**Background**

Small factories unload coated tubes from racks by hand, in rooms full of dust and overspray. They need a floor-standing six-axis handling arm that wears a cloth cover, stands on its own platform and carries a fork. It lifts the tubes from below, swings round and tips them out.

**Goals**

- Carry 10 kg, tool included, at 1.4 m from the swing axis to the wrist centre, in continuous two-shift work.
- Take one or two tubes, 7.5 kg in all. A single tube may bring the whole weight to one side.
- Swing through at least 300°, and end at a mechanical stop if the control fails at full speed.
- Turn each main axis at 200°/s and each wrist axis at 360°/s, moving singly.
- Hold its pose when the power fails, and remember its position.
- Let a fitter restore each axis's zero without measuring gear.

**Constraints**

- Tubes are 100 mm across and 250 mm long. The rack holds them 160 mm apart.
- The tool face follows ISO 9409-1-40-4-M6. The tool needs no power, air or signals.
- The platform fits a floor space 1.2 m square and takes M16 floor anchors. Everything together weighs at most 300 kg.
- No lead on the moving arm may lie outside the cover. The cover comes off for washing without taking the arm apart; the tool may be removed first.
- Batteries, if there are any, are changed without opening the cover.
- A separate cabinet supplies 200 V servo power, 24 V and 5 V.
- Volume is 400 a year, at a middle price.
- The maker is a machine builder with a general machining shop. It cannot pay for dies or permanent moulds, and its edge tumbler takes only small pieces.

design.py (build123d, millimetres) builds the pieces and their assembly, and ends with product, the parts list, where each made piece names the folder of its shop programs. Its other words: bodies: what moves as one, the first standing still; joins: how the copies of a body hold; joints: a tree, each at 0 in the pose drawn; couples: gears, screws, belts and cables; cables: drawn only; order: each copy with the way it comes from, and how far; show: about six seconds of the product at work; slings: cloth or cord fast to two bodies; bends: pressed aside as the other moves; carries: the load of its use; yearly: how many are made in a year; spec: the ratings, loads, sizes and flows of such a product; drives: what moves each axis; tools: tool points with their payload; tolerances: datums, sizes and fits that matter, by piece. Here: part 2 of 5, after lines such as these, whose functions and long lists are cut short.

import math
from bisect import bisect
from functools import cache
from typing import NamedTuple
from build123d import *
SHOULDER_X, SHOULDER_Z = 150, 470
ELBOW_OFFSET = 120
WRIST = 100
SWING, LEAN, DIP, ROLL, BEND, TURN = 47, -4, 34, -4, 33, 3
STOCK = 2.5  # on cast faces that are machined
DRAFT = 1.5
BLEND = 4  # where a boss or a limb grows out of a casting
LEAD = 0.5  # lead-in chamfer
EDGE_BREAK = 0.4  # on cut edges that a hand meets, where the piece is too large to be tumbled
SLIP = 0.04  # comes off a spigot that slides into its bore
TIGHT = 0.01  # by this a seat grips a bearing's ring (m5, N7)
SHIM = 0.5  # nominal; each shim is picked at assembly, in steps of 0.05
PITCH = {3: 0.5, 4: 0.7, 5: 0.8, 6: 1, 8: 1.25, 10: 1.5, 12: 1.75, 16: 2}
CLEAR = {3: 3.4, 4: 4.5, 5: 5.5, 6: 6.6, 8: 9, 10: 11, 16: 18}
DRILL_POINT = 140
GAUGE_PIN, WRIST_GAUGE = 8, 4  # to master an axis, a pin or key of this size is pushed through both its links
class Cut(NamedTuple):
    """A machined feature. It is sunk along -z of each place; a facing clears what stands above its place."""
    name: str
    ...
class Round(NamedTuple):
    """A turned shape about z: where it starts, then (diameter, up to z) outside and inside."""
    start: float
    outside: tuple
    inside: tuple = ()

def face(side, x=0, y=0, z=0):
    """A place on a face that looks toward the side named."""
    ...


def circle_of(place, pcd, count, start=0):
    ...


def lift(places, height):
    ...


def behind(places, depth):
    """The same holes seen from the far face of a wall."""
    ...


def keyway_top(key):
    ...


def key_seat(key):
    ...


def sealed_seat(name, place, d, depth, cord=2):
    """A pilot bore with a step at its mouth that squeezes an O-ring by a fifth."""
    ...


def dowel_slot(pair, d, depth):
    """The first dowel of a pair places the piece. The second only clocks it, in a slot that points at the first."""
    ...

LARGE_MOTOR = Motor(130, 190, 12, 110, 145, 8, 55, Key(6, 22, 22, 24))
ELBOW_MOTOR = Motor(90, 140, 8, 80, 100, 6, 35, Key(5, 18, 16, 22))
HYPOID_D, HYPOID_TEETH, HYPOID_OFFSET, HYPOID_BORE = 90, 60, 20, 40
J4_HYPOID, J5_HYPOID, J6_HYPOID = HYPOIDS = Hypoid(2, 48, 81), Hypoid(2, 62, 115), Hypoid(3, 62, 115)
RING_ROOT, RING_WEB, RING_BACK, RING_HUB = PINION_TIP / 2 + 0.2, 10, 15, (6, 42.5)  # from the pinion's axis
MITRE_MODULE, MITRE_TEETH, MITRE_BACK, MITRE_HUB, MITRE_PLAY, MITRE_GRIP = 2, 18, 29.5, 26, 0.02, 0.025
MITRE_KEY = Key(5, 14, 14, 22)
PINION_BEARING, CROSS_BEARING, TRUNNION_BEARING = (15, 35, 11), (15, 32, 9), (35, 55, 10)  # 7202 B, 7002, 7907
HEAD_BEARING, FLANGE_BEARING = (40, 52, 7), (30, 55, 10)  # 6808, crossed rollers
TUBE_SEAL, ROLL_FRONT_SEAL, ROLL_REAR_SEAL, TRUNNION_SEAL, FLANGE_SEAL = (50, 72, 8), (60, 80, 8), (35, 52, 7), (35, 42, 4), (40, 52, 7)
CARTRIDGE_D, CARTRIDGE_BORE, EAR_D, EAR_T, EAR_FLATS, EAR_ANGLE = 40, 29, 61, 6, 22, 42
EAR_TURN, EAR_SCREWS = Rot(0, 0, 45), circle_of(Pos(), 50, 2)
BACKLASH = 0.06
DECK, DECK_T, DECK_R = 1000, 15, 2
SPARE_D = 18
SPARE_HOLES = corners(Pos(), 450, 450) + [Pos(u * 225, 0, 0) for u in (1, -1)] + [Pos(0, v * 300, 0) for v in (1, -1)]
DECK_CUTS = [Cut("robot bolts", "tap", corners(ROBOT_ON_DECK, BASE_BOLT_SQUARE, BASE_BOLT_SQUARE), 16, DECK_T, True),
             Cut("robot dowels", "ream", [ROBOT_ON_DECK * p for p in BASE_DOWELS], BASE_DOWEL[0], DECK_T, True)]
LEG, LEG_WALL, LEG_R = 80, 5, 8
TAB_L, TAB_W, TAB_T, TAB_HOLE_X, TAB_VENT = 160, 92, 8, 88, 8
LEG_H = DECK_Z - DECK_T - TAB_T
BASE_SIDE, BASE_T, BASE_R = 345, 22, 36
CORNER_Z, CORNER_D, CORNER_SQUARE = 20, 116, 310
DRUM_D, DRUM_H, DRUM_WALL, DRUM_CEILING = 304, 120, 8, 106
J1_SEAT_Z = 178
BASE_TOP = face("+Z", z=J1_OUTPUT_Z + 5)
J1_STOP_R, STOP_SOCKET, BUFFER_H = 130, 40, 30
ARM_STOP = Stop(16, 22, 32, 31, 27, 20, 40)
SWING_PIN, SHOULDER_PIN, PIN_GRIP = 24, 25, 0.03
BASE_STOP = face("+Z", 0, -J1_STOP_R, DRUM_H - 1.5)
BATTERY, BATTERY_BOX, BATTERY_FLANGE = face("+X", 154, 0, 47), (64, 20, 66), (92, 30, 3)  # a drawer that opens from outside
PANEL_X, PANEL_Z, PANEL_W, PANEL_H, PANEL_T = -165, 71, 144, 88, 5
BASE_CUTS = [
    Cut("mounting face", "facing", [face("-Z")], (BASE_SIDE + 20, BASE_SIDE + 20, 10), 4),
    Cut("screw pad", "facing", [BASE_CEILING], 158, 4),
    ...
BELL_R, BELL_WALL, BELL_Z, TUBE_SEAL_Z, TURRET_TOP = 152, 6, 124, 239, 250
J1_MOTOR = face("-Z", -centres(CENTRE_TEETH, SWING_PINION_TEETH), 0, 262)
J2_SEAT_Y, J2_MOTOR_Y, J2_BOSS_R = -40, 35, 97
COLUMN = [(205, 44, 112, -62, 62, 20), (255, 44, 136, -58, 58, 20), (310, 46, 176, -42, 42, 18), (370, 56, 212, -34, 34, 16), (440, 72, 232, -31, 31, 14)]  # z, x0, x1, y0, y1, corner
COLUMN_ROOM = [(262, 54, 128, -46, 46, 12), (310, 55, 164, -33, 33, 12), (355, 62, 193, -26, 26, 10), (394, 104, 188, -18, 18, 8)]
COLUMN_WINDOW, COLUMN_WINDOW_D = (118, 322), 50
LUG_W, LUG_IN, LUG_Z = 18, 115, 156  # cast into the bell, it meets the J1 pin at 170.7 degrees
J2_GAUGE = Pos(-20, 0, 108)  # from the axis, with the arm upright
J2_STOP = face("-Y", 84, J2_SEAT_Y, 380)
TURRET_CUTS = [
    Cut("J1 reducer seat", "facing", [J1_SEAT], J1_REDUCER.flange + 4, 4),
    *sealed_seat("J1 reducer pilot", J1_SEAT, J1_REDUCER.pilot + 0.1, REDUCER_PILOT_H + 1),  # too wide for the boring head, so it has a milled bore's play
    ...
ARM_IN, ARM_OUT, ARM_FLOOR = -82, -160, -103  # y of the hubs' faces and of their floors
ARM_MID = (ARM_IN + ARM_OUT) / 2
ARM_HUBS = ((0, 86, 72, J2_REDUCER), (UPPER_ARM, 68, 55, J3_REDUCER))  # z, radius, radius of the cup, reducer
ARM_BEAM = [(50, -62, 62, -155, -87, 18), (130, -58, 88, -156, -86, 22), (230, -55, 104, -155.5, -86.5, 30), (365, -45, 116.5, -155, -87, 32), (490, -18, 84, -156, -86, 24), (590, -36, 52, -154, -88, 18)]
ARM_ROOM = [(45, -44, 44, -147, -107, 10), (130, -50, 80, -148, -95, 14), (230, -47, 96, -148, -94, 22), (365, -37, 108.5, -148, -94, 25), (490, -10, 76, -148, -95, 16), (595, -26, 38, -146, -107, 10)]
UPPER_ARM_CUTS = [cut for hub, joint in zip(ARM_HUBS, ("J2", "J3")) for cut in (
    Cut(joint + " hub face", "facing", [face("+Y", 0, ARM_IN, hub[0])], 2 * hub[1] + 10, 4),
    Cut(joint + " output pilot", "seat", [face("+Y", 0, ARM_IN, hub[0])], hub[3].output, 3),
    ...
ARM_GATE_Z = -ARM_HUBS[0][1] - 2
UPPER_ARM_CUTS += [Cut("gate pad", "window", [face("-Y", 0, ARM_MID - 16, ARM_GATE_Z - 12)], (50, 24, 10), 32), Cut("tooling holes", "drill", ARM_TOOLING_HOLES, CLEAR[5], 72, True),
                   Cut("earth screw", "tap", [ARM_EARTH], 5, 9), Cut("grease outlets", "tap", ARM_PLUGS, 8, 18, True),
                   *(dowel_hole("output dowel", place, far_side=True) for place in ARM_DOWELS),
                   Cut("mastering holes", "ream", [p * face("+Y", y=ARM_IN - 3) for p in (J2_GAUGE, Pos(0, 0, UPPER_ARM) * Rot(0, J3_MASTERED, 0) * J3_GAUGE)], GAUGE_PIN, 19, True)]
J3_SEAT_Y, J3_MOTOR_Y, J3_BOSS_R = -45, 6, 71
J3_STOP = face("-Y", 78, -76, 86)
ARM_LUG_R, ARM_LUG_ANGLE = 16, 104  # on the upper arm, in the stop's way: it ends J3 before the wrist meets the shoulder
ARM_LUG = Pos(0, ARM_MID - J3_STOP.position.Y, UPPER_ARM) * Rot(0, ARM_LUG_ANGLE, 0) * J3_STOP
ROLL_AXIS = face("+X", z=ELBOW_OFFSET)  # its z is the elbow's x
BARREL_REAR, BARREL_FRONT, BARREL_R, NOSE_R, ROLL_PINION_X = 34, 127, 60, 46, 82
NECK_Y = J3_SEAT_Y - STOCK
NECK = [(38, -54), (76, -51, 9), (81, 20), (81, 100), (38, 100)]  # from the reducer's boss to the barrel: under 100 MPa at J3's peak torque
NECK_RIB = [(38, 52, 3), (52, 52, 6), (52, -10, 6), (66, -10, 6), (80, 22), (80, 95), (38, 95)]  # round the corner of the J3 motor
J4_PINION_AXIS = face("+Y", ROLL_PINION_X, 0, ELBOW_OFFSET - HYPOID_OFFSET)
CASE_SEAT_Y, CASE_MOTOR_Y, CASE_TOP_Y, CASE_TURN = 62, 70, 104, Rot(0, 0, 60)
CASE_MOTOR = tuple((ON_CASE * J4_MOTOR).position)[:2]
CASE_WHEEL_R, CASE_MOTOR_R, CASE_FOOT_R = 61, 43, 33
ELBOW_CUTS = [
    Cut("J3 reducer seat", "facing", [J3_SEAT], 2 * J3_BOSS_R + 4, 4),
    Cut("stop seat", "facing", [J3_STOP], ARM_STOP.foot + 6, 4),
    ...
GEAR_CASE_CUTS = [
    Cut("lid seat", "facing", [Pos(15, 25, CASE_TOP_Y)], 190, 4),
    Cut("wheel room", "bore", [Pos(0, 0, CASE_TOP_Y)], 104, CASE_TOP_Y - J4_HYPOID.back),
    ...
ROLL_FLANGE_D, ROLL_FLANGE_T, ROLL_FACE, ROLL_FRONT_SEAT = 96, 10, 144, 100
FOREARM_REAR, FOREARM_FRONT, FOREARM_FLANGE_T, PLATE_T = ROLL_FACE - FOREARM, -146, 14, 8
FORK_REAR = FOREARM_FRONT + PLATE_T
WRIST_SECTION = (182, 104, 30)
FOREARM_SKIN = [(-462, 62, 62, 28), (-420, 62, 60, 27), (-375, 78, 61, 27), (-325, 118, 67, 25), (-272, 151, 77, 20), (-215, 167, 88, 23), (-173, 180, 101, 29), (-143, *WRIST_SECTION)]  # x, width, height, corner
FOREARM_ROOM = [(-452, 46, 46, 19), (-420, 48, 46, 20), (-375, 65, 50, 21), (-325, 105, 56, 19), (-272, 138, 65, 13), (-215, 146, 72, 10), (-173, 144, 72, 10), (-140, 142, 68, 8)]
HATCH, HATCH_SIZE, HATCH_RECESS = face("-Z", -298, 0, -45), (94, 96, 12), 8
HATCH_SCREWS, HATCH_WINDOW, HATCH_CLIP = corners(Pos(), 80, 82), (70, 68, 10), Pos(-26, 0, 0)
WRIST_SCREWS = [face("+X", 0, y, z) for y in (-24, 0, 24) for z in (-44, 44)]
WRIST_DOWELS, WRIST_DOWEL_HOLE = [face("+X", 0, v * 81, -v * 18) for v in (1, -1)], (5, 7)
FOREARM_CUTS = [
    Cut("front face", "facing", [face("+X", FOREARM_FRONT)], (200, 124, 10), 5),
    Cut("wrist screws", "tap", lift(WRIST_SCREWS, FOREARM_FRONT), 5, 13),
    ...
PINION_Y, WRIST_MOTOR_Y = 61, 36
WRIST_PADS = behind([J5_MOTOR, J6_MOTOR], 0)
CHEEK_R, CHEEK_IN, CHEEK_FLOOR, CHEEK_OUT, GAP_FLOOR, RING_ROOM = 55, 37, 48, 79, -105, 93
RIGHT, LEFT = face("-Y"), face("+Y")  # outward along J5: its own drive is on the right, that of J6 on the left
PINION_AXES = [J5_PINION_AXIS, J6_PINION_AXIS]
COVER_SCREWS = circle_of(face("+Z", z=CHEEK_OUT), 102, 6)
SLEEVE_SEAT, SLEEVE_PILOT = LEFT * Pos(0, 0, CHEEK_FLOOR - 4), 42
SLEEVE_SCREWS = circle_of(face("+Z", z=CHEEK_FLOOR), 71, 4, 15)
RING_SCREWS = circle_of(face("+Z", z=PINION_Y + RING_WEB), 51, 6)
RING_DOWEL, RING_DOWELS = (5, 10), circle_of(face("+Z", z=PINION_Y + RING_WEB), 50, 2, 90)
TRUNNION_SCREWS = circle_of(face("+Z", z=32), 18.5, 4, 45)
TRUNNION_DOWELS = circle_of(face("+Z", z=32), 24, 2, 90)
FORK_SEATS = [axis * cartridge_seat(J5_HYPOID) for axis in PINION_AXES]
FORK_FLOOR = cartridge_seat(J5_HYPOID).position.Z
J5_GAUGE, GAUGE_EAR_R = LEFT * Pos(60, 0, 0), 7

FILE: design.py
FORK_CUTS = [
    Cut("rear face", "facing", [face("-X", FORK_REAR)], (200, 124, 10), 6),
    Cut("wheel rooms", "bore", lift(PINION_AXES, -FORK_REAR), 50, -FORK_REAR - FORK_FLOOR),
    Cut("ear rooms", "bore", [p for axis in lift(PINION_AXES, -FORK_REAR) for p in circle_of(axis * EAR_TURN, 46, 2)], 20, -FORK_REAR - FORK_FLOOR),
    Cut("motor pinion rooms", "bore", lift(WRIST_PADS, -PLATE_T), 24, 19),
    Cut("cartridge bores", "seat", FORK_SEATS, CARTRIDGE_D, FORK_FLOOR - J5_HYPOID.front + 1),
    Cut("pinion ways", "drill", lift(PINION_AXES, J5_HYPOID.front - 1), 22, 27, True),
    Cut("cartridge screws", "tap", [seat * p for seat in FORK_SEATS for p in EAR_SCREWS], 5, 11),
    Cut("wrist screws", "drill", behind(WRIST_SCREWS, -FORK_REAR), CLEAR[5], GAP_FLOOR - FORK_REAR, True),
    Cut("dowel", "ream", behind(WRIST_DOWELS[:1], -FORK_REAR), *WRIST_DOWEL_HOLE),
    dowel_slot(behind(WRIST_DOWELS, -FORK_REAR), *WRIST_DOWEL_HOLE),
    Cut("cover seats", "facing", lift([RIGHT, LEFT], CHEEK_OUT), 2 * CHEEK_R + 6, 8),
    *(cut for side in (RIGHT, LEFT) for cut in sealed_seat("ring gear room", side * Pos(0, 0, CHEEK_OUT), RING_ROOM, CHEEK_OUT - CHEEK_FLOOR, 1.5)),
    Cut("cover screws", "tap", [side * p for side in (RIGHT, LEFT) for p in COVER_SCREWS], 3, 7),
    Cut("trunnion bearing", "seat", lift([RIGHT], CHEEK_FLOOR), TRUNNION_BEARING[1] - TIGHT, 7),
    Cut("trunnion seal", "seat", lift([RIGHT], CHEEK_FLOOR - 7), TRUNNION_SEAL[1], 5),
    Cut("sleeve recess", "bore", lift([LEFT], CHEEK_FLOOR), 84, 4),
    *sealed_seat("sleeve pilot", SLEEVE_SEAT, SLEEVE_PILOT, 8, 1.5),
    Cut("sleeve screws", "tap", lift([LEFT * p for p in SLEEVE_SCREWS], -4), 4, 7, True),
    Cut("J5 mastering hole", "ream", lift([J5_GAUGE], CHEEK_FLOOR), WRIST_GAUGE, CHEEK_FLOOR - CHEEK_IN, True),
    Cut("screw seats", "spot", lift(WRIST_SCREWS, GAP_FLOOR + 1), 12, 3),
]
RING_CARRIER = ((59, PINION_Y + RING_WEB), (HYPOID_BORE - SLIP, 76))
INNER_SEAT, OUTER_SEAT, CROSS_SEAT_D = MITRE_BACK + SHIM, 76 - CROSS_BEARING[2], CROSS_BEARING[1] - TIGHT  # of the cross bearings
CARRIER_SEAT_D = CROSS_BEARING[1] + TIGHT  # G7: the cover's bearing slides in
TRUNNION_SEAT = 41
TRUNNION = Round(32, ((TRUNNION_BEARING[0] - SLIP, 36), (TRUNNION_BEARING[0] - TIGHT, TRUNNION_SEAT + TRUNNION_BEARING[2] + SHIM), (42, 65.5), *RING_CARRIER), ((0, 60), (29, OUTER_SEAT), (CARRIER_SEAT_D, 76)))
RING_CARRIER_CUTS = [Cut("ring gear screws", "tap", RING_SCREWS, 4, 5.5, True), Cut("ring gear dowels", "drill", RING_DOWELS, RING_DOWEL[0], 5.5, True)]
TRUNNION_CUTS = [*RING_CARRIER_CUTS, Cut("head screws", "drill", lift(TRUNNION_SCREWS, 28), CLEAR[6], 28, True), Cut("dowels", "ream", behind(TRUNNION_DOWELS, 0), 6, 13)]
CROSS_SHAFT = Round(14, ((MITRE_KEY.shaft + MITRE_GRIP, INNER_SEAT), (15 + TIGHT, INNER_SEAT + CROSS_BEARING[2] + SHIM), (20, 60), (40, 65.5), *RING_CARRIER),
                    ((0, OUTER_SEAT - 1), (27, OUTER_SEAT), (CARRIER_SEAT_D, 76)))
CROSS_SHAFT_CUTS = [*RING_CARRIER_CUTS, key_seat(MITRE_KEY)]
SLEEVE = Round(28, ((40 - TIGHT, 36), (SLEEVE_PILOT - SLIP, 44), (83, CHEEK_FLOOR)), ((28, INNER_SEAT), (CROSS_SEAT_D, CHEEK_FLOOR)))
SLEEVE_CUTS = [Cut("screw holes", "drill", SLEEVE_SCREWS, CLEAR[4], 4, True), Cut("countersinks", "sink", SLEEVE_SCREWS, 9, 4.5)]
COVER_T = 4
CHEEK_COVER = Round(OUTER_SEAT, ((15 + TIGHT, 76 + SHIM), (20, 77), (RING_ROOM - SLIP, CHEEK_OUT), (2 * CHEEK_R, CHEEK_OUT + COVER_T)))
COVER_PLUGS = circle_of(face("+Z", z=CHEEK_OUT + COVER_T), 72, 2)
CHEEK_COVER_CUTS = [Cut("screw holes", "drill", lift(COVER_SCREWS, COVER_T), CLEAR[3], COVER_T, True), Cut("grease plugs", "tap", COVER_PLUGS, 6, 6, True)]
HEAD_R, HEAD_HALF, HEAD_NOSE_R, HEAD_FRONT = 38, 35, 35.5, 77
FLANGE_BEARING_REAR, CAP_GAP, CAP_CORD = 64, 0.3, 1.5  # the cap stands clear of the nose, so that its screws always clamp the bearing; its O-ring seals on the spigot
FLANGE_BEARING_FRONT = FLANGE_BEARING_REAR + FLANGE_BEARING[2]
SPINDLE = face("+X")  # along J6 from the wrist centre
TURNED = SPINDLE * Rot(0, 0, TURN)
FLANGE_CAP_SCREWS = circle_of(face("+Z", z=HEAD_FRONT), 63, 8, 22.5)
HEAD_CUTS = [
    Cut("nose face", "facing", lift([SPINDLE], HEAD_FRONT), 84, 5),
    Cut("O-ring step", "seat", lift([SPINDLE], HEAD_FRONT), FLANGE_BEARING[1] + 1.6 * CAP_CORD, 2),
    Cut("flange bearing", "seat", lift([SPINDLE], HEAD_FRONT - 2), FLANGE_BEARING[1] + TIGHT, HEAD_FRONT - 2 - FLANGE_BEARING_REAR + SHIM),
    Cut("gear room", "bore", lift([SPINDLE], FLANGE_BEARING_REAR - SHIM), 47, 52),
    Cut("cap screws", "tap", [SPINDLE * p for p in FLANGE_CAP_SCREWS], 3, 8),
    Cut("side faces", "facing", lift([RIGHT, LEFT], HEAD_HALF), 2 * HEAD_R + 6, 5),
    Cut("trunnion pilot", "seat", lift([RIGHT], HEAD_HALF), TRUNNION_BEARING[0], 3),
    Cut("trunnion screws", "tap", [RIGHT * p for p in TRUNNION_SCREWS], 6, 14),
    Cut("dowels", "ream", [RIGHT * p for p in TRUNNION_DOWELS], 6, 13),
    Cut("head bearing", "seat", lift([LEFT], HEAD_HALF), HEAD_BEARING[1] - TIGHT, HEAD_BEARING[2]),
    Cut("mitre gear way", "bore", lift([LEFT], HEAD_HALF - 7), 48, 20),
    Cut("J5 mastering hole", "ream", lift([J5_GAUGE], HEAD_NOSE_R), WRIST_GAUGE, 4),
]
TOOL_FLANGE = Round(14, ((MITRE_KEY.shaft + MITRE_GRIP, MITRE_BACK), (20, 56), (30, 65), (30 - TIGHT, FLANGE_BEARING_FRONT), (40, 84), (50, WRIST)), ((0, WRIST - 6), (25, WRIST)))  # ISO 9409-1-40-4-M6
FLANGE_THREAD = (30, 1.5, 56, 65)  # for a KM6 nut
TOOL_SCREWS, TOOL_DOWEL = circle_of(face("+Z", z=WRIST), 40, 4, 45), face("+Z", 0, 20, WRIST)
TOOL_FLANGE_CUTS = [Cut("tool screws", "tap", TOOL_SCREWS, 6, 10), Cut("dowel", "ream", [TOOL_DOWEL], 6, 6), key_seat(MITRE_KEY),
                    Cut("mastering notch", "window", [face("+X", 25, 0, 87)], (WRIST_GAUGE, 12, WRIST_GAUGE / 2 - 0.2), 2)]
FLANGE_CAP = Round(FLANGE_BEARING_FRONT, ((FLANGE_BEARING[1] - SLIP, HEAD_FRONT + CAP_GAP), (70, 83)), ((49, 76), (52, 83)))
FLANGE_CAP_CUTS = [Cut("screw holes", "drill", lift(FLANGE_CAP_SCREWS, 6), CLEAR[3], 6, True), Cut("mastering notch", "window", [face("+Z", 33.5, 0, 83)], (12, WRIST_GAUGE, WRIST_GAUGE / 2), 2)]
CROSSED = LEFT * Rot(0, 0, 180 / MITRE_TEETH - BEND - TURN)

# ---------------------------------------------------------------- fork tool
BAR_T = 8
BACK_W, BACK_TOP, BACK_BOTTOM = 236, 43, -145
PRONG_L, PRONG_W = 355, 76
GUSSET_L, GUSSET_H, GUSSET_NOSE = 80, 95, 10
TROUGH_L, TROUGH_T, TROUGH_FLAT, TROUGH_WING, TROUGH_ANGLE, TROUGH_BEND_R, TROUGH_LIFT = 350, 2, 16, 24, 30, 2, 25
STUD_X = (130, 235, 340)
PRONGS = [Pos(BAR_T, v * (BACK_W - PRONG_W) / 2, BACK_BOTTOM + BAR_T / 2) for v in (1, -1)]
PRONG_TURNS = [Rot(0, 0, 0), Rot(180, 0, 0)]  # one bar serves both sides
GUSSETS = [face("-Y", BAR_T, v * (BACK_W - BAR_T) / 2, BACK_BOTTOM + BAR_T) for v in (1, -1)]
TROUGH = Pos(PRONG_L - TROUGH_L, 0, BAR_T / 2 + TROUGH_LIFT)
STUDS = [face("+Z", x, 0, BAR_T / 2) for x in STUD_X]
PRONG_ROOT_SCREWS = [face("-X", 0, y, 0) for y in (-28, 0, 28)]
GUSSET_BACK_SCREWS = [face("-X", 0, y, 0) for y in (15, 72)]
GUSSET_FOOT_SCREWS = [face("-Y", x, 0, 0) for x in (30, 58)]
PRONG_GUSSET_HOLES = [face("+Z", p.position.X, (PRONG_W - BAR_T) / 2, BAR_T / 2) for p in GUSSET_FOOT_SCREWS]
GUSSET_OUTLINE = [(0, 0), (GUSSET_L, 0), (GUSSET_L, GUSSET_NOSE), (GUSSET_NOSE, GUSSET_H), (0, GUSSET_H)]
TUBE_STOP = Round(0, ((10, 60),))  # a rod behind the tube's lower rim, which keeps it off the gusset
TUBE_STOP_CUTS = [Cut("back screw", "tap", [face("-Z")], 4, 13)]
TUBE_STOPS = [a * face("+X", 0, 0, BAR_T / 2 + TROUGH_LIFT + TROUGH_T + 9) for a in PRONGS]
BACK_SCREWS = lift([a * p for a in PRONGS for p in PRONG_ROOT_SCREWS] + [a * p for a in GUSSETS for p in GUSSET_BACK_SCREWS] + behind(TUBE_STOPS, 0), BAR_T)
PRONG_CUTS = [Cut("studs", "tap", STUDS, 5, BAR_T, True), Cut("gusset screws", "drill", PRONG_GUSSET_HOLES, CLEAR[4], BAR_T, True), Cut("root screws", "tap", PRONG_ROOT_SCREWS, 4, 13)]
GUSSET_CUTS = [Cut("back screws", "tap", GUSSET_BACK_SCREWS, 4, 13), Cut("foot screws", "tap", GUSSET_FOOT_SCREWS, 4, 13)]
TOOL_SPIGOT = Round(-5, ((25 - SLIP / 2, 0), (25 + PIN_GRIP, BAR_T - 0.5)))  # centres the fork in the flange's recess
BACK_PLATE_CUTS = [Cut("flange screws", "drill", lift(TOOL_SCREWS, BAR_T - WRIST), CLEAR[6], BAR_T, True), Cut("dowel", "ream", lift([TOOL_DOWEL], BAR_T - WRIST), 6, BAR_T, True),
                   Cut("spigot", "ream", [Pos(0, 0, BAR_T)], 25, BAR_T, True), Cut("prong and gusset screws", "drill", [SPINDLE.inverse() * p for p in behind(BACK_SCREWS, BAR_T)], CLEAR[4], BAR_T, True)]

# ---------------------------------------------------------------- cloth suit
CLOTH_T, CLOTH_TOLERANCE, TENT_SLOPE = 1, 0.1, 0.3
ZIP_ANGLE, SLIT = 324, 0.4  # skirt, arm sleeve and hood open from end to end, at the front on the robot's right
ZIP_SECTION = [(0, 0), (12, 0), (12, 0.8), (3, 0.8), (3, 2.4)]  # one tape and its coil


class Cloth(NamedTuple):
    """A tube of cloth in the turret's frame."""
    rows: list  # x, y, z of a section's middle, its tilt toward the front, and its radii at even angles
    folds: list  # rise and width in stitches, then the (row, angle) that the fold runs through
    along: int  # stitches from row to row
    across: int  # and from radius to radius
    motor: tuple = ()  # x, z, radius and y of the round patch that lies on a motor's end
    slit: float = 0


SKIRT = Cloth(
    rows=[(0, 0, 126, 0, (152, 152, 152, 152, 152, 152, 152, 152, 152, 152, 152, 152, 152, 152, 152, 152, 152, 152, 152, 152)),
          (0, 0, 129, 0, (155, 155, 155, 155, 155, 155, 155, 155, 155, 155, 155, 155, 155, 155, 155, 155, 155, 155, 155, 155)),
          (6, 1, 132, 0, (168, 168, 168, 168, 168, 168, 168, 168, 168, 168, 168, 168, 168, 168, 168, 168, 168, 168, 168, 168)),
          (24, 7, 136, 0, (200, 200, 200, 200, 200, 200, 200, 200, 200, 200, 200, 200, 200, 200, 200, 200, 200, 200, 200, 200)),
          (22, -15, 152, 0, (243, 234, 226, 229, 225, 215, 216, 207, 202, 206, 201, 194, 183, 183, 190, 200, 210, 236, 238, 237)),
          (32, -15, 195, 0, (234, 234, 227, 234, 232, 220, 221, 223, 223, 230, 221, 212, 194, 189, 195, 205, 212, 237, 232, 230)),
          (38, -10, 255, 0, (229, 230, 232, 242, 239, 221, 221, 219, 235, 249, 238, 230, 201, 192, 200, 215, 221, 240, 235, 232)),
          (42, -5, 320, 0, (223, 224, 241, 254, 242, 222, 214, 211, 230, 261, 252, 238, 205, 193, 201, 225, 231, 243, 242, 238)),
          (48, 0, 385, 0, (218, 216, 238, 265, 244, 222, 206, 203, 220, 267, 258, 245, 209, 196, 201, 225, 240, 246, 249, 242)),
          (65, 0, 445, 0, (202, 199, 218, 267, 248, 228, 209, 204, 219, 250, 269, 257, 212, 192, 194, 214, 239, 240, 244, 227)),
          (88, 0, 500, 0, (177, 175, 191, 238, 249, 233, 213, 199, 187, 193, 220, 258, 209, 189, 190, 206, 224, 229, 228, 198)),
          (112, -5, 548, 0, (149, 146, 159, 187, 237, 232, 190, 155, 144, 148, 170, 209, 199, 182, 185, 192, 204, 211, 203, 167)),
          (135, -40, 586, 0, (127, 124, 133, 152, 184, 198, 172, 140, 129, 131, 148, 176, 163, 152, 148, 147, 155, 166, 166, 142)),
          (152, -85, 616, 0, (111, 107, 105, 115, 126, 125, 128, 119, 112, 119, 128, 131, 108, 95, 85, 81, 86, 99, 116, 120)),
          (160, -112, 641, 0, (101, 97, 85, 80, 71, 67, 71, 81, 89, 102, 106, 100, 76, 59, 50, 47, 50, 60, 77, 101)),
          (160, -121, 660, 0, (94, 91, 59.5, 43.5, 37, 35, 37, 43.5, 59.5, 91, 94, 91, 59.5, 43.5, 37, 35, 37, 43.5, 59.5, 91))],
    folds=[(1, 0.8, (14.4, 32), (11.5, -10), (7.7, -3)), (1.1, 0.8, (14.4, 52), (11.6, 10), (7.9, 16), (4.8, 16)), (1, 0.8, (14.3, 79), (11.8, 38), (10, 46)),
           (0.9, 0.8, (14.1, 106), (12.3, 63), (10.9, 59)), (0.8, 0.8, (14.1, 119), (13.1, 89), (12.4, 82)), (0.8, 0.8, (14.1, 127), (13, 105), (12.2, 97)),
           (1, 0.8, (14.1, 140), (12.6, 131), (11.6, 117)), (1, 0.8, (14.1, 155), (12.5, 161), (11.2, 143)), (0.6, 0.8, (8.8, 160), (10, 164), (11.1, 151)),
           (0.6, 0.8, (8.6, 155), (10, 143), (11, 122)), (0.6, 0.8, (8.4, 152), (9.5, 132), (10.5, 113)), (0.5, 0.8, (8.2, 150), (8.7, 128), (9.7, 108)),
           (0.5, 0.8, (8.2, 153), (7.9, 135), (8, 112)), (0.7, 0.9, (7.8, 152), (7.3, 96), (4.5, 52)), (0.7, 0.8, (7.1, 134), (6.2, 94), (4.3, 63)),
           (0.7, 0.8, (7.5, 152), (6.2, 119), (4.4, 85)), (0.7, 0.8, (7.1, 155), (6.1, 138), (4.8, 113)), (1, 1.1, (10.6, 66), (8.2, 52), (4.9, 30)),
           (0.6, 1, (9.8, 49), (7.6, 37), (4.8, 22)), (0.3, 0.7, (11, 150), (8, 117), (4.3, 110)), (1.2, 0.8, (14.9, 160), (12, 158), (8.5, 160)),
           (1.2, 0.8, (14.9, 178), (12, 180), (8, 186)), (1.3, 0.8, (14.9, 192), (11, 200), (5, 206)), (1.4, 0.9, (14.9, 206), (10, 216), (3.5, 222)),
           (1.4, 0.9, (14.9, 224), (10, 232), (3.5, 238)), (1.4, 0.9, (14.9, 246), (10, 248), (3.5, 256)), (1.2, 0.9, (14.9, 272), (10, 268), (3.5, 274)),
           (1.2, 0.9, (14.9, 304), (10, 290), (3.5, 294)),
           (0.35, 0.7, (3.9, -30), (3.9, 140), (3.9, 315))],  # the last is the rolled hem
    along=5, across=7, motor=(132, 484, 82, J2_MOTOR_Y + LARGE_MOTOR.length), slit=SLIT)
ARM_SLEEVE = Cloth(
    rows=[SKIRT.rows[-1],
          (160, -121, 725, 0, (88, 86, 59.5, 43.5, 37, 35, 37, 43.5, 59.5, 88, 91, 88, 59.5, 43.5, 37, 35, 37, 43.5, 59.5, 86)),
          (160, -121, 790, 0, (84, 83, 59.5, 43.5, 37, 35, 37, 43.5, 59.5, 83, 84, 83, 59.5, 43.5, 37, 35, 37, 43.5, 59.5, 83)),
          (160, -121, 855, 0, (81, 80, 59.5, 43.5, 37, 35, 37, 43.5, 59.5, 78, 79, 78, 59.5, 43.5, 37, 35, 37, 43.5, 59.5, 80)),
          (160, -121, 920, 0, (76, 76, 59.5, 43.5, 37, 35, 37, 43.5, 59.5, 77, 77, 77, 59.5, 43.5, 37, 35, 37, 43.5, 59.5, 76)),
          (160, -121, 982, 0, (72, 72, 59.5, 43.5, 37, 35, 37, 43.5, 59.5, 78, 78, 78, 59.5, 43.5, 37, 35, 37, 43.5, 59.5, 72))],
    folds=[(0.4, 0.8, (0.6, 160), (0.8, 180), (0.6, 200)), (0.3, 0.8, (3, 160), (3.3, 180), (3.5, 200)), (0.4, 0.8, (0.5, -15), (0.6, 0), (0.8, 14)),
           *((0.3, 0.6, (row, 162), (row, 198)) for row in (0.25, 4.75))],  # the last two are the stitched hems
    along=4, across=4, slit=SLIT)
HOOD = Cloth(
    rows=[ARM_SLEEVE.rows[-1],
          (159, -120, 990, 4, (73, 73, 64, 50, 45, 44, 46, 53, 67, 82, 80, 81, 65, 49, 42, 40, 42, 49, 64, 73)),
          (154, -106, 998, 8, (81, 84, 89, 84, 85, 95, 101, 113, 103, 94, 90, 94, 92, 77, 66, 61, 62, 71, 82, 84)),
          (145, -80, 1010, 13, (93, 96, 91, 91, 99, 107, 128, 121, 110, 99, 95, 101, 117, 112, 102, 94, 94, 105, 109, 96)),
          (141, -58, 1026, 19, (102, 104, 101, 107, 122, 145, 190, 155, 130, 117, 112, 119, 140, 148, 133, 125, 123, 132, 120, 106)),
          (143, -45, 1046, 27, (109, 113, 116, 134, 159, 185, 209, 207, 172, 156, 148, 154, 176, 179, 161, 150, 144, 148, 129, 113)),
          (155, -40, 1071, 38, (114, 118, 133, 168, 179, 191, 206, 221, 208, 189, 173, 172, 188, 189, 184, 169, 158, 156, 135, 118)),
          (181, -40, 1098, 53, (117, 122, 141, 180, 182, 191, 206, 218, 219, 194, 180, 173, 168, 163, 177, 183, 165, 157, 139, 122)),
          (222, -40, 1116, 71, (116, 121, 140, 176, 168, 171, 187, 188, 168, 157, 152, 140, 137, 148, 167, 185, 162, 152, 138, 121)),
          (268, -40, 1122, 90, (117, 122, 139, 172, 159, 153, 162, 150, 125, 113, 93, 83, 86, 101, 138, 166, 148, 143, 139, 122))],
    folds=[(0.7, 0.8, (8.1, 117), (8.2, 96), (8.2, 73)), (0.5, 0.8, (7.6, 121), (7.3, 90), (7.6, 71)),
           (0.5, 0.8, (7.1, 143), (6.5, 133), (5.9, 125)), (3.5, 1.3, (6.2, 135), (6, 135), (6, 132)), (0.4, 0.8, (7.3, 146), (7.9, 128), (8.2, 120)),
           (1, 0.8, (1, 170), (4, 172), (6.2, 150)), (1, 0.8, (1, 195), (4.2, 196), (6.8, 175)), (1, 0.8, (1, 225), (4.5, 218), (7.5, 200)),
           (0.9, 0.8, (1, 270), (4, 250), (8, 240)), (0.9, 0.8, (1, 315), (4, 290), (8.5, 280))],
    along=5, across=6, motor=(120, 1116, 70, J3_MOTOR_Y + ELBOW_MOTOR.length), slit=SLIT)
ELBOW_BAND = Cloth(
    rows=[HOOD.rows[-1],
          (305, -34, 1084, 90, (104, 109, 123, 149, 144, 143, 149, 145, 125, 109, 91, 81, 85, 104, 141, 149, 135, 129, 122, 109)),
          (350, -22, 1043, 90, (94, 97, 107, 127, 128, 127, 132, 138, 121, 102, 89, 78, 82, 105, 140, 138, 127, 119, 109, 98))],
    folds=[(0.7, 0.8, (0.4, 103), (1.1, 98), (1.7, 97)), (0.5, 0.8, (0.5, 79), (1.1, 74), (1.7, 73)), *((0.5, 0.8, (0.4, a), (1.7, a + 6)) for a in (235, 275, 315))],
    along=4, across=5)
FOREARM_SLEEVE = Cloth(
    rows=[ELBOW_BAND.rows[-1],
          (405, -10, 1002, 90, (90, 91, 96, 111, 112, 111, 116, 127, 112, 92, 82, 78, 81, 103, 134, 131, 124, 112, 102, 92)),
          (470, 0, 960, 90, (89, 83, 87, 102, 100, 98, 102, 113, 105, 87, 83, 91, 100, 112, 130, 129, 121, 107, 97, 90)),
          (540, 0, 925, 90, (95, 89, 92, 106, 99, 97, 101, 112, 98, 86, 85, 90, 104, 116, 121, 120, 117, 107, 97, 94)),
          (605, 0, 888, 90, (94, 92, 95, 107, 98, 96, 101, 112, 98, 89, 88, 90, 106, 117, 113, 111, 112, 105, 93, 90)),
          (660, 0, 858, 90, (75, 76, 88, 109, 99, 97, 102, 114, 97, 89, 85, 82, 92, 111, 107, 104, 108, 105, 85, 75)),
          (703, 0, 848, 90, (64, 63, 72, 101, 101, 98, 104, 100, 82, 75, 71, 69, 78, 103, 101, 99, 103, 97, 76, 67)),
          (731, 0, 848, 90, (52, 50, 56, 77, 96, 96, 95, 78, 65, 60, 57, 56, 65, 87, 95, 93, 96, 78, 62, 55)),
          (745, 2, 848, 90, (47, 45, 49, 56, 67, 72, 69, 62, 55, 52, 51, 51, 58, 68, 81, 85, 74, 63, 55, 49)),
          (752, 3, 848, 90, (50, 50, 50, 50, 50, 50, 50, 50, 50, 50, 50, 50, 50, 50, 50, 50, 50, 50, 50, 50)),
          (757, 3, 848, 90, (44, 44, 44, 44, 44, 44, 44, 44, 44, 44, 44, 44, 44, 44, 44, 44, 44, 44, 44, 44))],
    folds=[(0.6, 0.7, (0.4, 108), (2.4, 120), (4, 126), (6.3, 104)), (0.7, 0.8, (0.5, 85), (1.4, 88), (2.3, 92)), (0.6, 0.8, (2.8, 62), (4.2, 78), (6.1, 95)),
           (0.6, 0.8, (3.1, 90), (2.6, 79), (2.1, 70)), (0.5, 0.7, (4.2, 127), (5.3, 127), (6.6, 122)), (0.8, 0.8, (0.4, 243), (1.5, 248), (4, 262)),
           (0.9, 0.8, (0.4, 283), (1.5, 287), (5, 300)), (0.9, 0.8, (0.4, 323), (1.5, 327), (5, 338)),
           *((0.7, 0.8, (6.8, a), (8, a + 3), (9.3, a + 6)) for a in (-25, 10, 140, 175, 210))],
    along=4, across=5)
CUFF_GATHERS = 20
WRIST_CUFF = Cloth(
    rows=[FOREARM_SLEEVE.rows[-1], *((x, 3, 847.5, 90, (r,) * 20) for x, r in ((761, 39.8), (765, 35), (769, 35.6), (773, 39), (777, 42)))],
    folds=[(1.1, 1.1, (2.9, 360 * k / CUFF_GATHERS), (4.4, 360 * k / CUFF_GATHERS)) for k in range(CUFF_GATHERS)], along=4, across=6)
STRIP_OUTLINE = [(-12, 0), (68, 0), (60, 170), (54, 316), (0, 316)]  # elastic webbing that draws the arm sleeve tight
STRIPS = [Pos(ARM_SLEEVE.rows[0][:3]) * Rot(0, 0, turn) * face("-Y", 0, 37.6, 3) for turn in (0, 180)]
FLAP_OUTLINE = [(-62, 0, 12), (-6, 0, 20), (12, 80, 200), (32, 316, 42), (-62, 316, 4)]
FLAP = STRIPS[0] * Pos(0, 0, -0.8) * Rot(0, 1, 0)  # sewn to the sleeve, it lies over the left strip's edge


# ================================================================ features
def spun(points):
    """The solid that an outline of (radius, z) or (radius, z, fillet) sweeps about z."""
    with BuildPart() as solid:
        with BuildSketch(Plane.XZ):
            add(outline_of(points))
        revolve(axis=Axis.Z)
    return solid.part.solid()


def outline_of(points):
    """A polygon, with a fillet at each corner that gives a radius."""
    if sum(a[0] * b[1] - a[1] * b[0] for a, b in zip(points, [*points[1:], points[0]])) < 0:
        points = points[::-1]
    with BuildSketch() as sketch:
        Polygon(*[p[:2] for p in points], align=None)
        for p in points:
            if len(p) > 2:
                fillet(sketch.vertices().sort_by_distance((*p[:2], 0))[0], p[2])
    return sketch.sketch.face()


def steps_of(shape):
    """The outer and the inner line of a turned shape as (radius, z), with a lead-in on each edge that stands out."""
    lines = []
    for steps in (shape.outside, shape.inside):
        z, line = shape.start, []
        for d, to in (*steps, (0, shape.outside[-1][1])):
            if to > z:
                line, z = line + [(d / 2, z), (d / 2, to)], to
        lines.append(line)
    loop, out = lines[0] + lines[1][::-1], ([], [])
    for k, p in enumerate(loop):
        back, on = Vector(loop[k - 1]) - Vector(p), Vector(loop[(k + 1) % len(loop)]) - Vector(p)
        lead = min(LEAD, round(0.3 * min(back.length, on.length), 1))
        cornered = lead > 0 and p[0] > 0 and on.cross(back).Z > 0
        out[k >= len(lines[0])].extend([tuple(Vector(p) + way.normalized() * lead)[:2] for way in (back, on)] if cornered else [p])
    return out[0], out[1][::-1]


def turned(shape):
    outer, inner = steps_of(shape)
    return spun(outer + inner[::-1])


def pilot_drill(cut):
    """Diameter and full depth of the drill for a hole."""
    if cut.kind == "tap":
        return round(cut.size - PITCH[cut.size], 1), cut.depth + (3.5 if cut.through else 3) * PITCH[cut.size]
    return (cut.size - 0.2, cut.depth + 2) if cut.kind == "ream" else (cut.size, cut.depth + 0.5 * cut.through)


def rounded_rectangle(length, width, r):
    with BuildSketch() as sketch:
        if 2 * r < width:
            RectangleRounded(length, width, r)
        else:
            SlotOverall(length, width)
    return sketch.sketch.face()


def cutter(cut):
    """What one machined feature takes away."""
    if isinstance(cut.size, tuple):
        return Solid.extrude(rounded_rectangle(*cut.size), (0, 0, cut.depth if cut.kind == "facing" else -cut.depth))
    r, depth = cut.size / 2, cut.depth
    if cut.kind == "facing":
        return spun([(0, 0), (r, 0), (r, depth), (0, depth)])
    if cut.kind == "undercut":
        return spun([(cut.island / 2, 0), (r, 0), (r, -depth), (cut.island / 2, -depth)])
    if cut.kind in ("bore", "spot"):
        return spun([(0, 0), (r, 0), (r, -depth), (0, -depth)])
    if cut.kind == "seat":
        return spun([(0, 0), (r + LEAD, 0), (r, -LEAD), (r, -depth), (0, -depth)])
    if cut.kind == "sink":
        return spun([(0, 0), (r, 0), (0, -depth)])
    d, deep = pilot_drill(cut)
    top = [(r, 0)] if cut.kind == "drill" else [(r, 0), (r, -depth), (d / 2, -depth)]
    return spun([(0, 0), *top, (d / 2, -deep), (0, -deep - d / 2 / math.tan(math.radians(DRILL_POINT / 2)))])


def machine(cuts):
    """Takes the features off the part that is being built: faces and bores first, then holes."""
    for kinds in (("facing", "undercut"), ("bore", "seat", "window", "spot"), ("tap", "ream", "sink"), ("drill",)):
        tools = [tool.moved(place) for cut in cuts if cut.kind in kinds for tool in [cutter(cut)] for place in cut.places]
        if tools:
            add(tools, mode=Mode.SUBTRACT)


def machined(blank, cuts=()):
    with BuildPart() as piece:
        add(blank)
        machine(cuts)
    return piece.part


def boss(r, low, high, edge=3):
    """A round boss about z, drafted both ways from the parting at z = 0, with rounded edges."""
    slope = math.tan(math.radians(DRAFT))
    return spun([(0, low), *([(r + low * slope, low, edge)] if low else []), (r, 0), *([(r - high * slope, high, edge)] if high else []), (0, high)])


def drafted(outline, low, high):
    """An outline drawn both ways from the parting at z = 0."""
    with BuildPart() as solid:
        for amount in (low, high):
            if amount:
                extrude(outline, amount=abs(amount), dir=(0, 0, math.copysign(1, amount)), taper=DRAFT)
    return solid.part.solid()


def lofted(rows, at=Plane.XY):
    """A limb along z through rows (z, x0, x1, y0, y1, corner). Its x faces lean in from the parting, half way across y."""
    wires = []
    for z, x0, x1, y0, y1, r in rows:
        lean, mid = (y1 - y0) / 2 * math.tan(math.radians(DRAFT + 0.5)), (y0 + y1) / 2
        section = outline_of([(x1, mid), (x1 - lean, y1, r), (x0 + lean, y1, r), (x0, mid), (x0 + lean, y0, r), (x1 - lean, y0, r)])
        wires.append(at.offset(z) * section.outer_wire())
    return Solid.make_loft(wires)


def centred(rows):
    return [(z, -w / 2, w / 2, -h / 2, h / 2, r) for z, w, h, r in rows]


def plate(outline, thickness, holes=(), cuts=()):
    """A flat piece on z = 0. holes: (places, diameter)."""
    with BuildPart() as piece:
        with BuildSketch():
            add(outline)
            for places, d in holes:
                with Locations(*[tuple(p.position)[:2] for p in places]):
                    Circle(d / 2, mode=Mode.SUBTRACT)
        extrude(amount=thickness)
        machine(cuts)
    return piece.part


def disc(d):
    return Face(Wire.make_circle(d / 2))


def polar(r, angle):
    return r * math.cos(angle), r * math.sin(angle)


def half_tooth(module, count, r, backlash):
    """Half the angle that an involute tooth of 20 degrees takes up at radius r."""
    pitch_r, pressure = module * count / 2, math.radians(20)
    there = math.acos(min(1, pitch_r * math.cos(pressure) / r))
    return (math.pi * module / 2 - backlash) / (2 * pitch_r) + math.tan(pressure) - pressure - math.tan(there) + there


def spur_gear(blank, teeth, key=None, cuts=()):
    m, n = teeth.module, teeth.count
    root, pitch_r, tip = m * (n / 2 - 1.25), m * n / 2, m * (n / 2 + 1) + 0.1
    foot = max(pitch_r * math.cos(math.radians(20)), root + 0.3 * m)
    flank = [(r, math.pi / n - half_tooth(m, n, r, BACKLASH)) for r in (foot, pitch_r, tip)]
    floor = flank[0][1] - 0.12 * m / root
    with BuildSketch() as gap:
        with BuildLine():
            for side in (1, -1):
                ThreePointArc(*[polar(r, side * a) for r, a in flank])
            Polyline(polar(*flank[0]), polar(root, floor), polar(root, -floor), polar(foot, -flank[0][1]))
            Polyline(polar(*flank[2]), (tip + m, 0), polar(tip, -flank[2][1]))
        make_face()
    with BuildPart() as gear:
        add(turned(blank))
        machine(cuts)
        if key:
            Box(keyway_top(key), key.width, 200, align=(Align.MIN, Align.CENTER, Align.CENTER), mode=Mode.SUBTRACT)
        one = Solid.extrude(Pos(0, 0, teeth.start) * gap.sketch.face(), (0, 0, teeth.end - teeth.start))
        with PolarLocations(0, n):
            add(one, mode=Mode.SUBTRACT)
    return gear.part


# ================================================================ platform
def deck_outline():
    with BuildSketch() as outline:
        RectangleRounded(DECK, DECK, DECK_R)
        with Locations(*SPARE_HOLES):
            Circle(SPARE_D / 2, mode=Mode.SUBTRACT)
    return outline.sketch.face()


def make_deck():
    with BuildPart() as deck:
        extrude(deck_outline(), amount=-DECK_T)
        chamfer(deck.faces().filter_by(Plane.XY).edges(), EDGE_BREAK)
        machine(DECK_CUTS)
    return deck.part


def make_leg():
    with BuildPart() as leg:
        with BuildSketch():
            RectangleRounded(LEG, LEG, LEG_R)
            RectangleRounded(LEG - 2 * LEG_WALL, LEG - 2 * LEG_WALL, LEG_R - LEG_WALL, mode=Mode.SUBTRACT)
        extrude(amount=LEG_H)
    return leg.part


def make_anchor_tab():
    return plate(Pos((TAB_L - TAB_W) / 2, 0) * rounded_rectangle(TAB_L, TAB_W, 2), TAB_T, [([Pos(TAB_HOLE_X, 0)], CLEAR[16]), ([Pos()], TAB_VENT)])


# ================================================================ castings
# Each has a pattern, which carries the machining stock, and the rooms that its cores leave.
SIDEWAYS = Plane.XZ.location  # an outline in x and z, drawn toward the robot's right


def roofed(solid, start, end, parting=SIDEWAYS):
    """Ends a solid at two values of x, in faces that fall away on both sides of the parting."""
    return solid & parting * drafted(outline_of([(start, -200), (end, -200), (end, 200), (start, 200)]), -100, 100)


def cored(pattern, rooms, cuts):
    with BuildPart() as casting:
        add(pattern)
        for room in rooms:
            add(room, mode=Mode.SUBTRACT)
        machine(cuts)
    return casting.part


def base_pattern():
    with BuildPart() as drum:
        with BuildSketch(Plane.XY.offset(BASE_T)) as plan:
            Circle(DRUM_D / 2)
            with Locations((PANEL_X - 5, 0)):  # connector box
                Rectangle(80, PANEL_W + 16, align=(Align.MIN, Align.CENTER))
            fillet(plan.vertices().filter_by(lambda v: v.X < 0), 7)
        extrude(amount=DRUM_H - BASE_T, taper=DRAFT)
        fillet(drum.edges().group_by(Axis.Z)[-1], 3)
    with BuildPart() as base:
        with BuildSketch(Plane.XY.offset(-STOCK)):
            RectangleRounded(BASE_SIDE, BASE_SIDE, BASE_R)
        extrude(amount=BASE_T + STOCK, taper=DRAFT)
        fillet(base.edges().group_by(Axis.Z)[-1], 1.5)
        add(drum.part)
        add(spun([(DRUM_D / 2 - 4, BASE_T - 2), (DRUM_D / 2 + 8, BASE_T - 2), (DRUM_D / 2 - 4, BASE_T + 10)]))  # blend at the drum's foot
        top = BASE_TOP.position.Z + STOCK
        add(spun([(0, DRUM_H - 2), (100, DRUM_H - 2), (100, DRUM_H), (90, DRUM_H, 5), (86, top), (0, top)]))  # reducer boss
        with Locations((BATTERY.position.X - 16, 0, BASE_T - 1)):  # battery pad
            add(drafted(rounded_rectangle(40, BATTERY_FLANGE[0] + 10, 6), 0, 46))
    return base.part


def base_rooms():
    with BuildPart() as hollow:
        with BuildSketch(Plane.XY.offset(-STOCK)) as plan:
            Circle(DRUM_D / 2 - DRUM_WALL)
            with Locations((PANEL_X + 11, 0)):
                Rectangle(80, 122, align=(Align.MIN, Align.CENTER))
            fillet(plan.vertices().filter_by(lambda v: v.X < 0), 9)
        add(drafted(plan.sketch.face(), -30, DRUM_CEILING + STOCK + 1))
        fillet(hollow.edges().group_by(Axis.Z)[-1], 4)
        add(spun([(0, DRUM_CEILING - STOCK), (72, DRUM_CEILING - STOCK), (92, DRUM_H - 6), (0, DRUM_H - 6)]), mode=Mode.SUBTRACT)  # screw pad
        with Locations(BASE_STOP * Pos(0, -12, 0)):  # boss for the stop's socket
            add(drafted(rounded_rectangle(56, 68, 16), -STOP_SOCKET - 7, 0), mode=Mode.SUBTRACT)
    return [hollow.part]


def make_base():
    with BuildPart() as base:
        add(cored(base_pattern(), base_rooms(), BASE_CUTS))
        sole, = base.faces().filter_by(Plane.XY).group_by(Axis.Z)[0]
        pads = base.faces().filter_by(Plane.XY).group_by(Axis.Z).group(CORNER_Z)
        rims = [edge for pad in pads for edge in pad.outer_wire().edges().sort_by_distance((0, 0, 0))[1:]]
        bolt_seats = [pad.inner_wires().sort_by(SortBy.LENGTH)[-1].edge() for pad in pads]
        chamfer([*sole.outer_wire().edges(), *rims, *bolt_seats], EDGE_BREAK)
        for x, outermost in ((PANEL_X, 0), (BATTERY.position.X, -1)):  # both seats, and the sills under them
            seat, = base.faces().filter_by(Plane.YZ).group_by(Axis.X).group(x)
            foot, *rim = seat.outer_wire().edges().sort_by(Axis.Z)
            sill = base.edges().filter_by(Axis.Y).group_by(Axis.Z).group_for(foot).sort_by(Axis.X)[outermost]
            chamfer([*rim, sill], EDGE_BREAK)
    return base.part


def turret_pattern():
    motor_x, pad_z = J1_MOTOR.position.X, J1_MOTOR.position.Z + STOCK + 1
    with BuildPart() as turret:
        add(spun([(0, BELL_Z - 4), (BELL_R, BELL_Z, 2), (BELL_R, 186, 8), (140, 204, 10), (118, 208, 8), (112, 244, 14), (44, 247), (38, TURRET_TOP + STOCK), (0, TURRET_TOP + STOCK + 1)]))
        add(lofted(COLUMN))
        fillet(turret.edges(Select.NEW), BLEND)
        with Locations(SIDEWAYS * Pos(SHOULDER_X, SHOULDER_Z)):
            add(boss(J2_BOSS_R, -J2_MOTOR_Y - STOCK, STOCK - J2_SEAT_Y))
        with Locations(SIDEWAYS):
            add(drafted(outline_of([(motor_x - 67, 238, 6), (motor_x + 63, 238, 6), (motor_x + 63, pad_z, 4), (motor_x - 67, pad_z, 4)]), -66, 66))  # J1 motor pad
            add(drafted(outline_of([(42, 334, 6), (74, 330, 6), (122, 390, 6), (62, 408, 10)]), J2_SEAT_Y - STOCK, STOCK - J2_SEAT_Y))  # stop and guide pads
        with Locations(J2_GAUGE * SIDEWAYS * Pos(SHOULDER_X, SHOULDER_Z)):  # mastering ear
            add(drafted(outline_of([(-15, -24), (15, -24), (10, 10, 7), (-10, 10, 7)]), 0, -J2_SEAT_Y - 2))
        with Locations((motor_x, 0, 0)):  # pinion well
            add(spun([(0, 195), (36, 196), (44, 242), (0, 242)]))
    return turret.part


def turret_rooms():
    ceiling = J1_SEAT_Z - STOCK
    bell = spun([(0, BELL_Z - 30), (BELL_R - BELL_WALL, BELL_Z - 26), (BELL_R - BELL_WALL, ceiling, 4), (88, ceiling, 3), (88, 198), (82, 199), (82, 225, 3), (30, 225, 3), (30, 284), (0, 285)])
    shoulder = spun([(0, -63), (50, -63), (51, -18), (63, -12, 4), (63, 12), (67, 20), (66, 68), (0, 68)])
    well = Pos(J1_MOTOR.position.X, 0) * spun([(0, 211), (26, 212, 3), (26, 295), (0, 296)])
    lug = Pos(0, LUG_IN + 25, J1_SEAT_Z) * drafted(rounded_rectangle(LUG_W + 1, 50, 3), LUG_Z - J1_SEAT_Z, 0)
    column = lofted(COLUMN_ROOM) - J2_STOP * Pos(0, 0, J2_SEAT_Y) * boss(SHOULDER_PIN / 2 + 9, J2_SEAT_Y, -J2_SEAT_Y)
    return [bell - lug, well, SIDEWAYS * Pos(SHOULDER_X, SHOULDER_Z) * shoulder, column, SIDEWAYS * Pos(COLUMN_WINDOW) * boss(COLUMN_WINDOW_D / 2, -70, 70)]


def make_turret():
    return cored(turret_pattern(), turret_rooms(), TURRET_CUTS)

def upper_arm_pattern():
    half = (ARM_IN - ARM_OUT) / 2 + STOCK
    with BuildPart() as arm:
        add(lofted(ARM_BEAM))
        for z, r, _, _ in ARM_HUBS:
            with Locations(face("-Y", 0, ARM_MID, z)):
                add(boss(r + 1, -half, half, 4))
        with Locations(ARM_LUG):
            add(boss(ARM_LUG_R, -22, 22))
        with Locations(face("-Y", 0, ARM_MID, ARM_GATE_Z - STOCK + 5)):
            add(drafted(rounded_rectangle(22, 10, 2), -14, 14))
    return arm.part


def upper_arm_rooms():
    floor = ARM_MID - ARM_FLOOR + STOCK
    return [lofted(ARM_ROOM), *(face("-Y", 0, ARM_MID, z) * spun([(0, floor), (r, floor, 6), (r, 42), (r - 1, 66), (0, 66)]) for z, _, r, _ in ARM_HUBS)]


def make_upper_arm():
    return cored(upper_arm_pattern(), upper_arm_rooms(), UPPER_ARM_CUTS)


def elbow_housing_pattern():
    rear, front = BARREL_REAR - STOCK, BARREL_FRONT + STOCK
    with BuildPart() as elbow:
        add(roofed(ROLL_AXIS * spun([(0, 0), (BARREL_R, 0), (BARREL_R, ROLL_PINION_X + 3, 6), (NOSE_R, ROLL_PINION_X + 12, 5), (NOSE_R, 140), (0, 140)]), rear - 1, front + 1))
        with Locations(SIDEWAYS):
            add(boss(J3_BOSS_R, -J3_MOTOR_Y - STOCK, STOCK - J3_SEAT_Y))
            add(drafted(outline_of(NECK), -J3_MOTOR_Y + 1, -NECK_Y))
            add(drafted(outline_of(NECK_RIB), -34, 0))
            with Locations((0, ELBOW_OFFSET + NOSE_R)):  # rib for the mastering hole
                add(drafted(outline_of([(ROLL_PINION_X, -6), (front, -6), (front, 7, 3), (ROLL_PINION_X, 7)]), -8, 8))
        with Locations(J4_PINION_AXIS):
            add(boss(CASE_FOOT_R + 2, 0, CASE_SEAT_Y + STOCK, 2))
        with Locations(SIDEWAYS * Pos(J3_STOP.position.X, J3_STOP.position.Z)):
            add(boss(ARM_STOP.foot / 2 + 3, 0, STOCK - J3_STOP.position.Y, 2))
    return elbow.part


def elbow_housing_rooms():
    barrel = spun([(0, 4), (45, 6), (45, ROLL_PINION_X - 7, 3), (35, ROLL_PINION_X - 6, 3), (35, 154), (0, 155)])
    return [ROLL_AXIS * barrel, SIDEWAYS * spun([(0, -32), (35, -32), (36, 25, 3), (50, 25, 3), (49, 72), (0, 72)])]


def make_elbow_housing():
    return cored(elbow_housing_pattern(), elbow_housing_rooms(), ELBOW_CUTS)


def gear_case_outline():
    way = math.atan2(CASE_MOTOR[1], CASE_MOTOR[0])
    spread = math.acos((CASE_WHEEL_R - CASE_MOTOR_R) / math.hypot(*CASE_MOTOR))
    wheel = [polar(CASE_WHEEL_R, way + a) for a in (spread, math.pi, -spread)]
    motor = [Vector(CASE_MOTOR) + Vector(polar(CASE_MOTOR_R, way + a)) for a in (-spread, 0, spread)]
    with BuildSketch() as outline:
        with BuildLine():
            ThreePointArc(*wheel)
            Line(wheel[2], motor[0])
            ThreePointArc(*motor)
            Line(motor[2], wheel[0])
        make_face()
    return outline.sketch.face()


def gear_case_pattern():
    top = CASE_TOP_Y + STOCK
    with BuildPart() as case:
        with Locations((0, 0, top)):
            add(drafted(gear_case_outline(), CASE_MOTOR_Y - STOCK - top, 0))
            add(boss(CASE_FOOT_R + 1.5, CASE_SEAT_Y - STOCK - top, 0, 2))
        fillet(case.edges(Select.NEW), BLEND)
    return case.part


def gear_case_rooms():
    return [Pos(*middle, CASE_TOP_Y + STOCK) * boss(r, J4_HYPOID.back - CASE_TOP_Y, 20) for middle, r in (((0, 0), 49.5), (CASE_MOTOR, 24))]


def make_gear_case():
    return cored(gear_case_pattern(), gear_case_rooms(), GEAR_CASE_CUTS)


def forearm_pattern():
    rear = FOREARM_REAR - STOCK
    with BuildPart() as forearm:
        add(lofted(centred(FOREARM_SKIN), Plane.YZ))
        with Locations(SPINDLE):  # flange to the roll shaft
            add(spun([(0, rear - 2), (ROLL_FLANGE_D / 2, rear - 2), (ROLL_FLANGE_D / 2, rear + 18.5, 2), (33, rear + 19.5), (26, rear + 33), (0, rear + 33)]))
        fillet(forearm.edges(Select.NEW), BLEND)
        with Locations(HATCH * Pos(0, 0, HATCH.position.Z)):
            add(drafted(rounded_rectangle(HATCH_SIZE[0] + 3, HATCH_SIZE[1] + 3, HATCH_SIZE[2]), 0, STOCK - HATCH.position.Z))
        with Locations(HATCH * Pos(0, 0, STOCK)):  # the hatch is cast as a recess
            add(drafted(rounded_rectangle(HATCH_WINDOW[0] - 2 * STOCK, HATCH_WINDOW[1] - 2 * STOCK, 8), -HATCH_RECESS, 0), mode=Mode.SUBTRACT)
    return roofed(forearm.part, rear - 0.5, FOREARM_FRONT + STOCK + 0.4, Pos())


def forearm_rooms():
    x, width, height, r = FOREARM_ROOM[-1]
    front_print = Pos(x + 14, 0, 0) * drafted(rounded_rectangle(31, width - 16, 4), 8 - height / 2, height / 2 - 8)
    return [lofted(centred(FOREARM_ROOM), Plane.YZ), SPINDLE * spun([(0, FOREARM_REAR - 31), (20, FOREARM_REAR - 30), (20, FOREARM_REAR + 30), (0, FOREARM_REAR + 30)]), front_print]


def make_forearm():
    return cored(forearm_pattern(), forearm_rooms(), FOREARM_CUTS)


def wrist_fork_pattern():
    width, height, r = WRIST_SECTION
    rows = [(0, 100, 148, 16), (55, 98, 171, 24), (100, height, width - 2, r - 1), (STOCK + 2 - FORK_REAR, height, width, r)]
    with BuildPart() as fork:
        add(lofted(centred(rows), Plane((0, 0, 0), x_dir=(0, 0, 1), z_dir=(-1, 0, 0))))
        with Locations(SIDEWAYS):
            add(boss(CHEEK_R + 2, -CHEEK_OUT - STOCK, CHEEK_OUT + STOCK, 2))
        with Locations(J5_GAUGE * Pos(-5, 0, 0)):  # mastering ear
            add(drafted(rounded_rectangle(2 * GAUGE_EAR_R + 10, 2 * GAUGE_EAR_R + 2, GAUGE_EAR_R), 0, CHEEK_FLOOR))
        for side in (RIGHT, LEFT):
            with Locations(side * Pos(0, 0, CHEEK_OUT + STOCK + 5)):
                add(boss(RING_ROOM / 2 - STOCK, CHEEK_FLOOR - CHEEK_OUT - 5, 0), mode=Mode.SUBTRACT)
            with Locations(side * Pos(-82, 23, 94)):  # lightening pocket beside the pinion's bore
                add(boss(18, -49, 0, 6), mode=Mode.SUBTRACT)
    return roofed(fork.part, FORK_REAR - STOCK - 1.5, 2 * CHEEK_R)


def wrist_fork_rooms():
    gap = outline_of([(GAP_FLOOR, -CHEEK_IN, 4), (85, -CHEEK_IN), (85, CHEEK_IN), (GAP_FLOOR, CHEEK_IN, 4)])
    return [Solid.extrude(Pos(0, 0, -80) * gap, (0, 0, 160))]


def make_wrist_fork():
    return cored(wrist_fork_pattern(), wrist_fork_rooms(), FORK_CUTS)


def wrist_head_pattern():
    front = HEAD_FRONT + STOCK
    with BuildPart() as head:
        with Locations(SIDEWAYS):
            add(boss(HEAD_R, -HEAD_HALF - STOCK, HEAD_HALF + STOCK, 4))
        add(roofed(SPINDLE * spun([(0, 5), (29, 5), (31, 42, 20), (HEAD_NOSE_R, 54, 20), (HEAD_NOSE_R, front + 2), (0, front + 2)]), 0, front + 0.5))
        fillet(head.edges(Select.NEW), BLEND / 2)
    return head.part


def wrist_head_rooms():
    return [SPINDLE * spun([(0, 13), (21, 13, 4), (21, 104), (0, 105)]), LEFT * spun([(0, 11), (21.5, 11, 4), (20.5, 62), (0, 62)])]


def make_wrist_head():
    return cored(wrist_head_pattern(), wrist_head_rooms(), HEAD_CUTS)
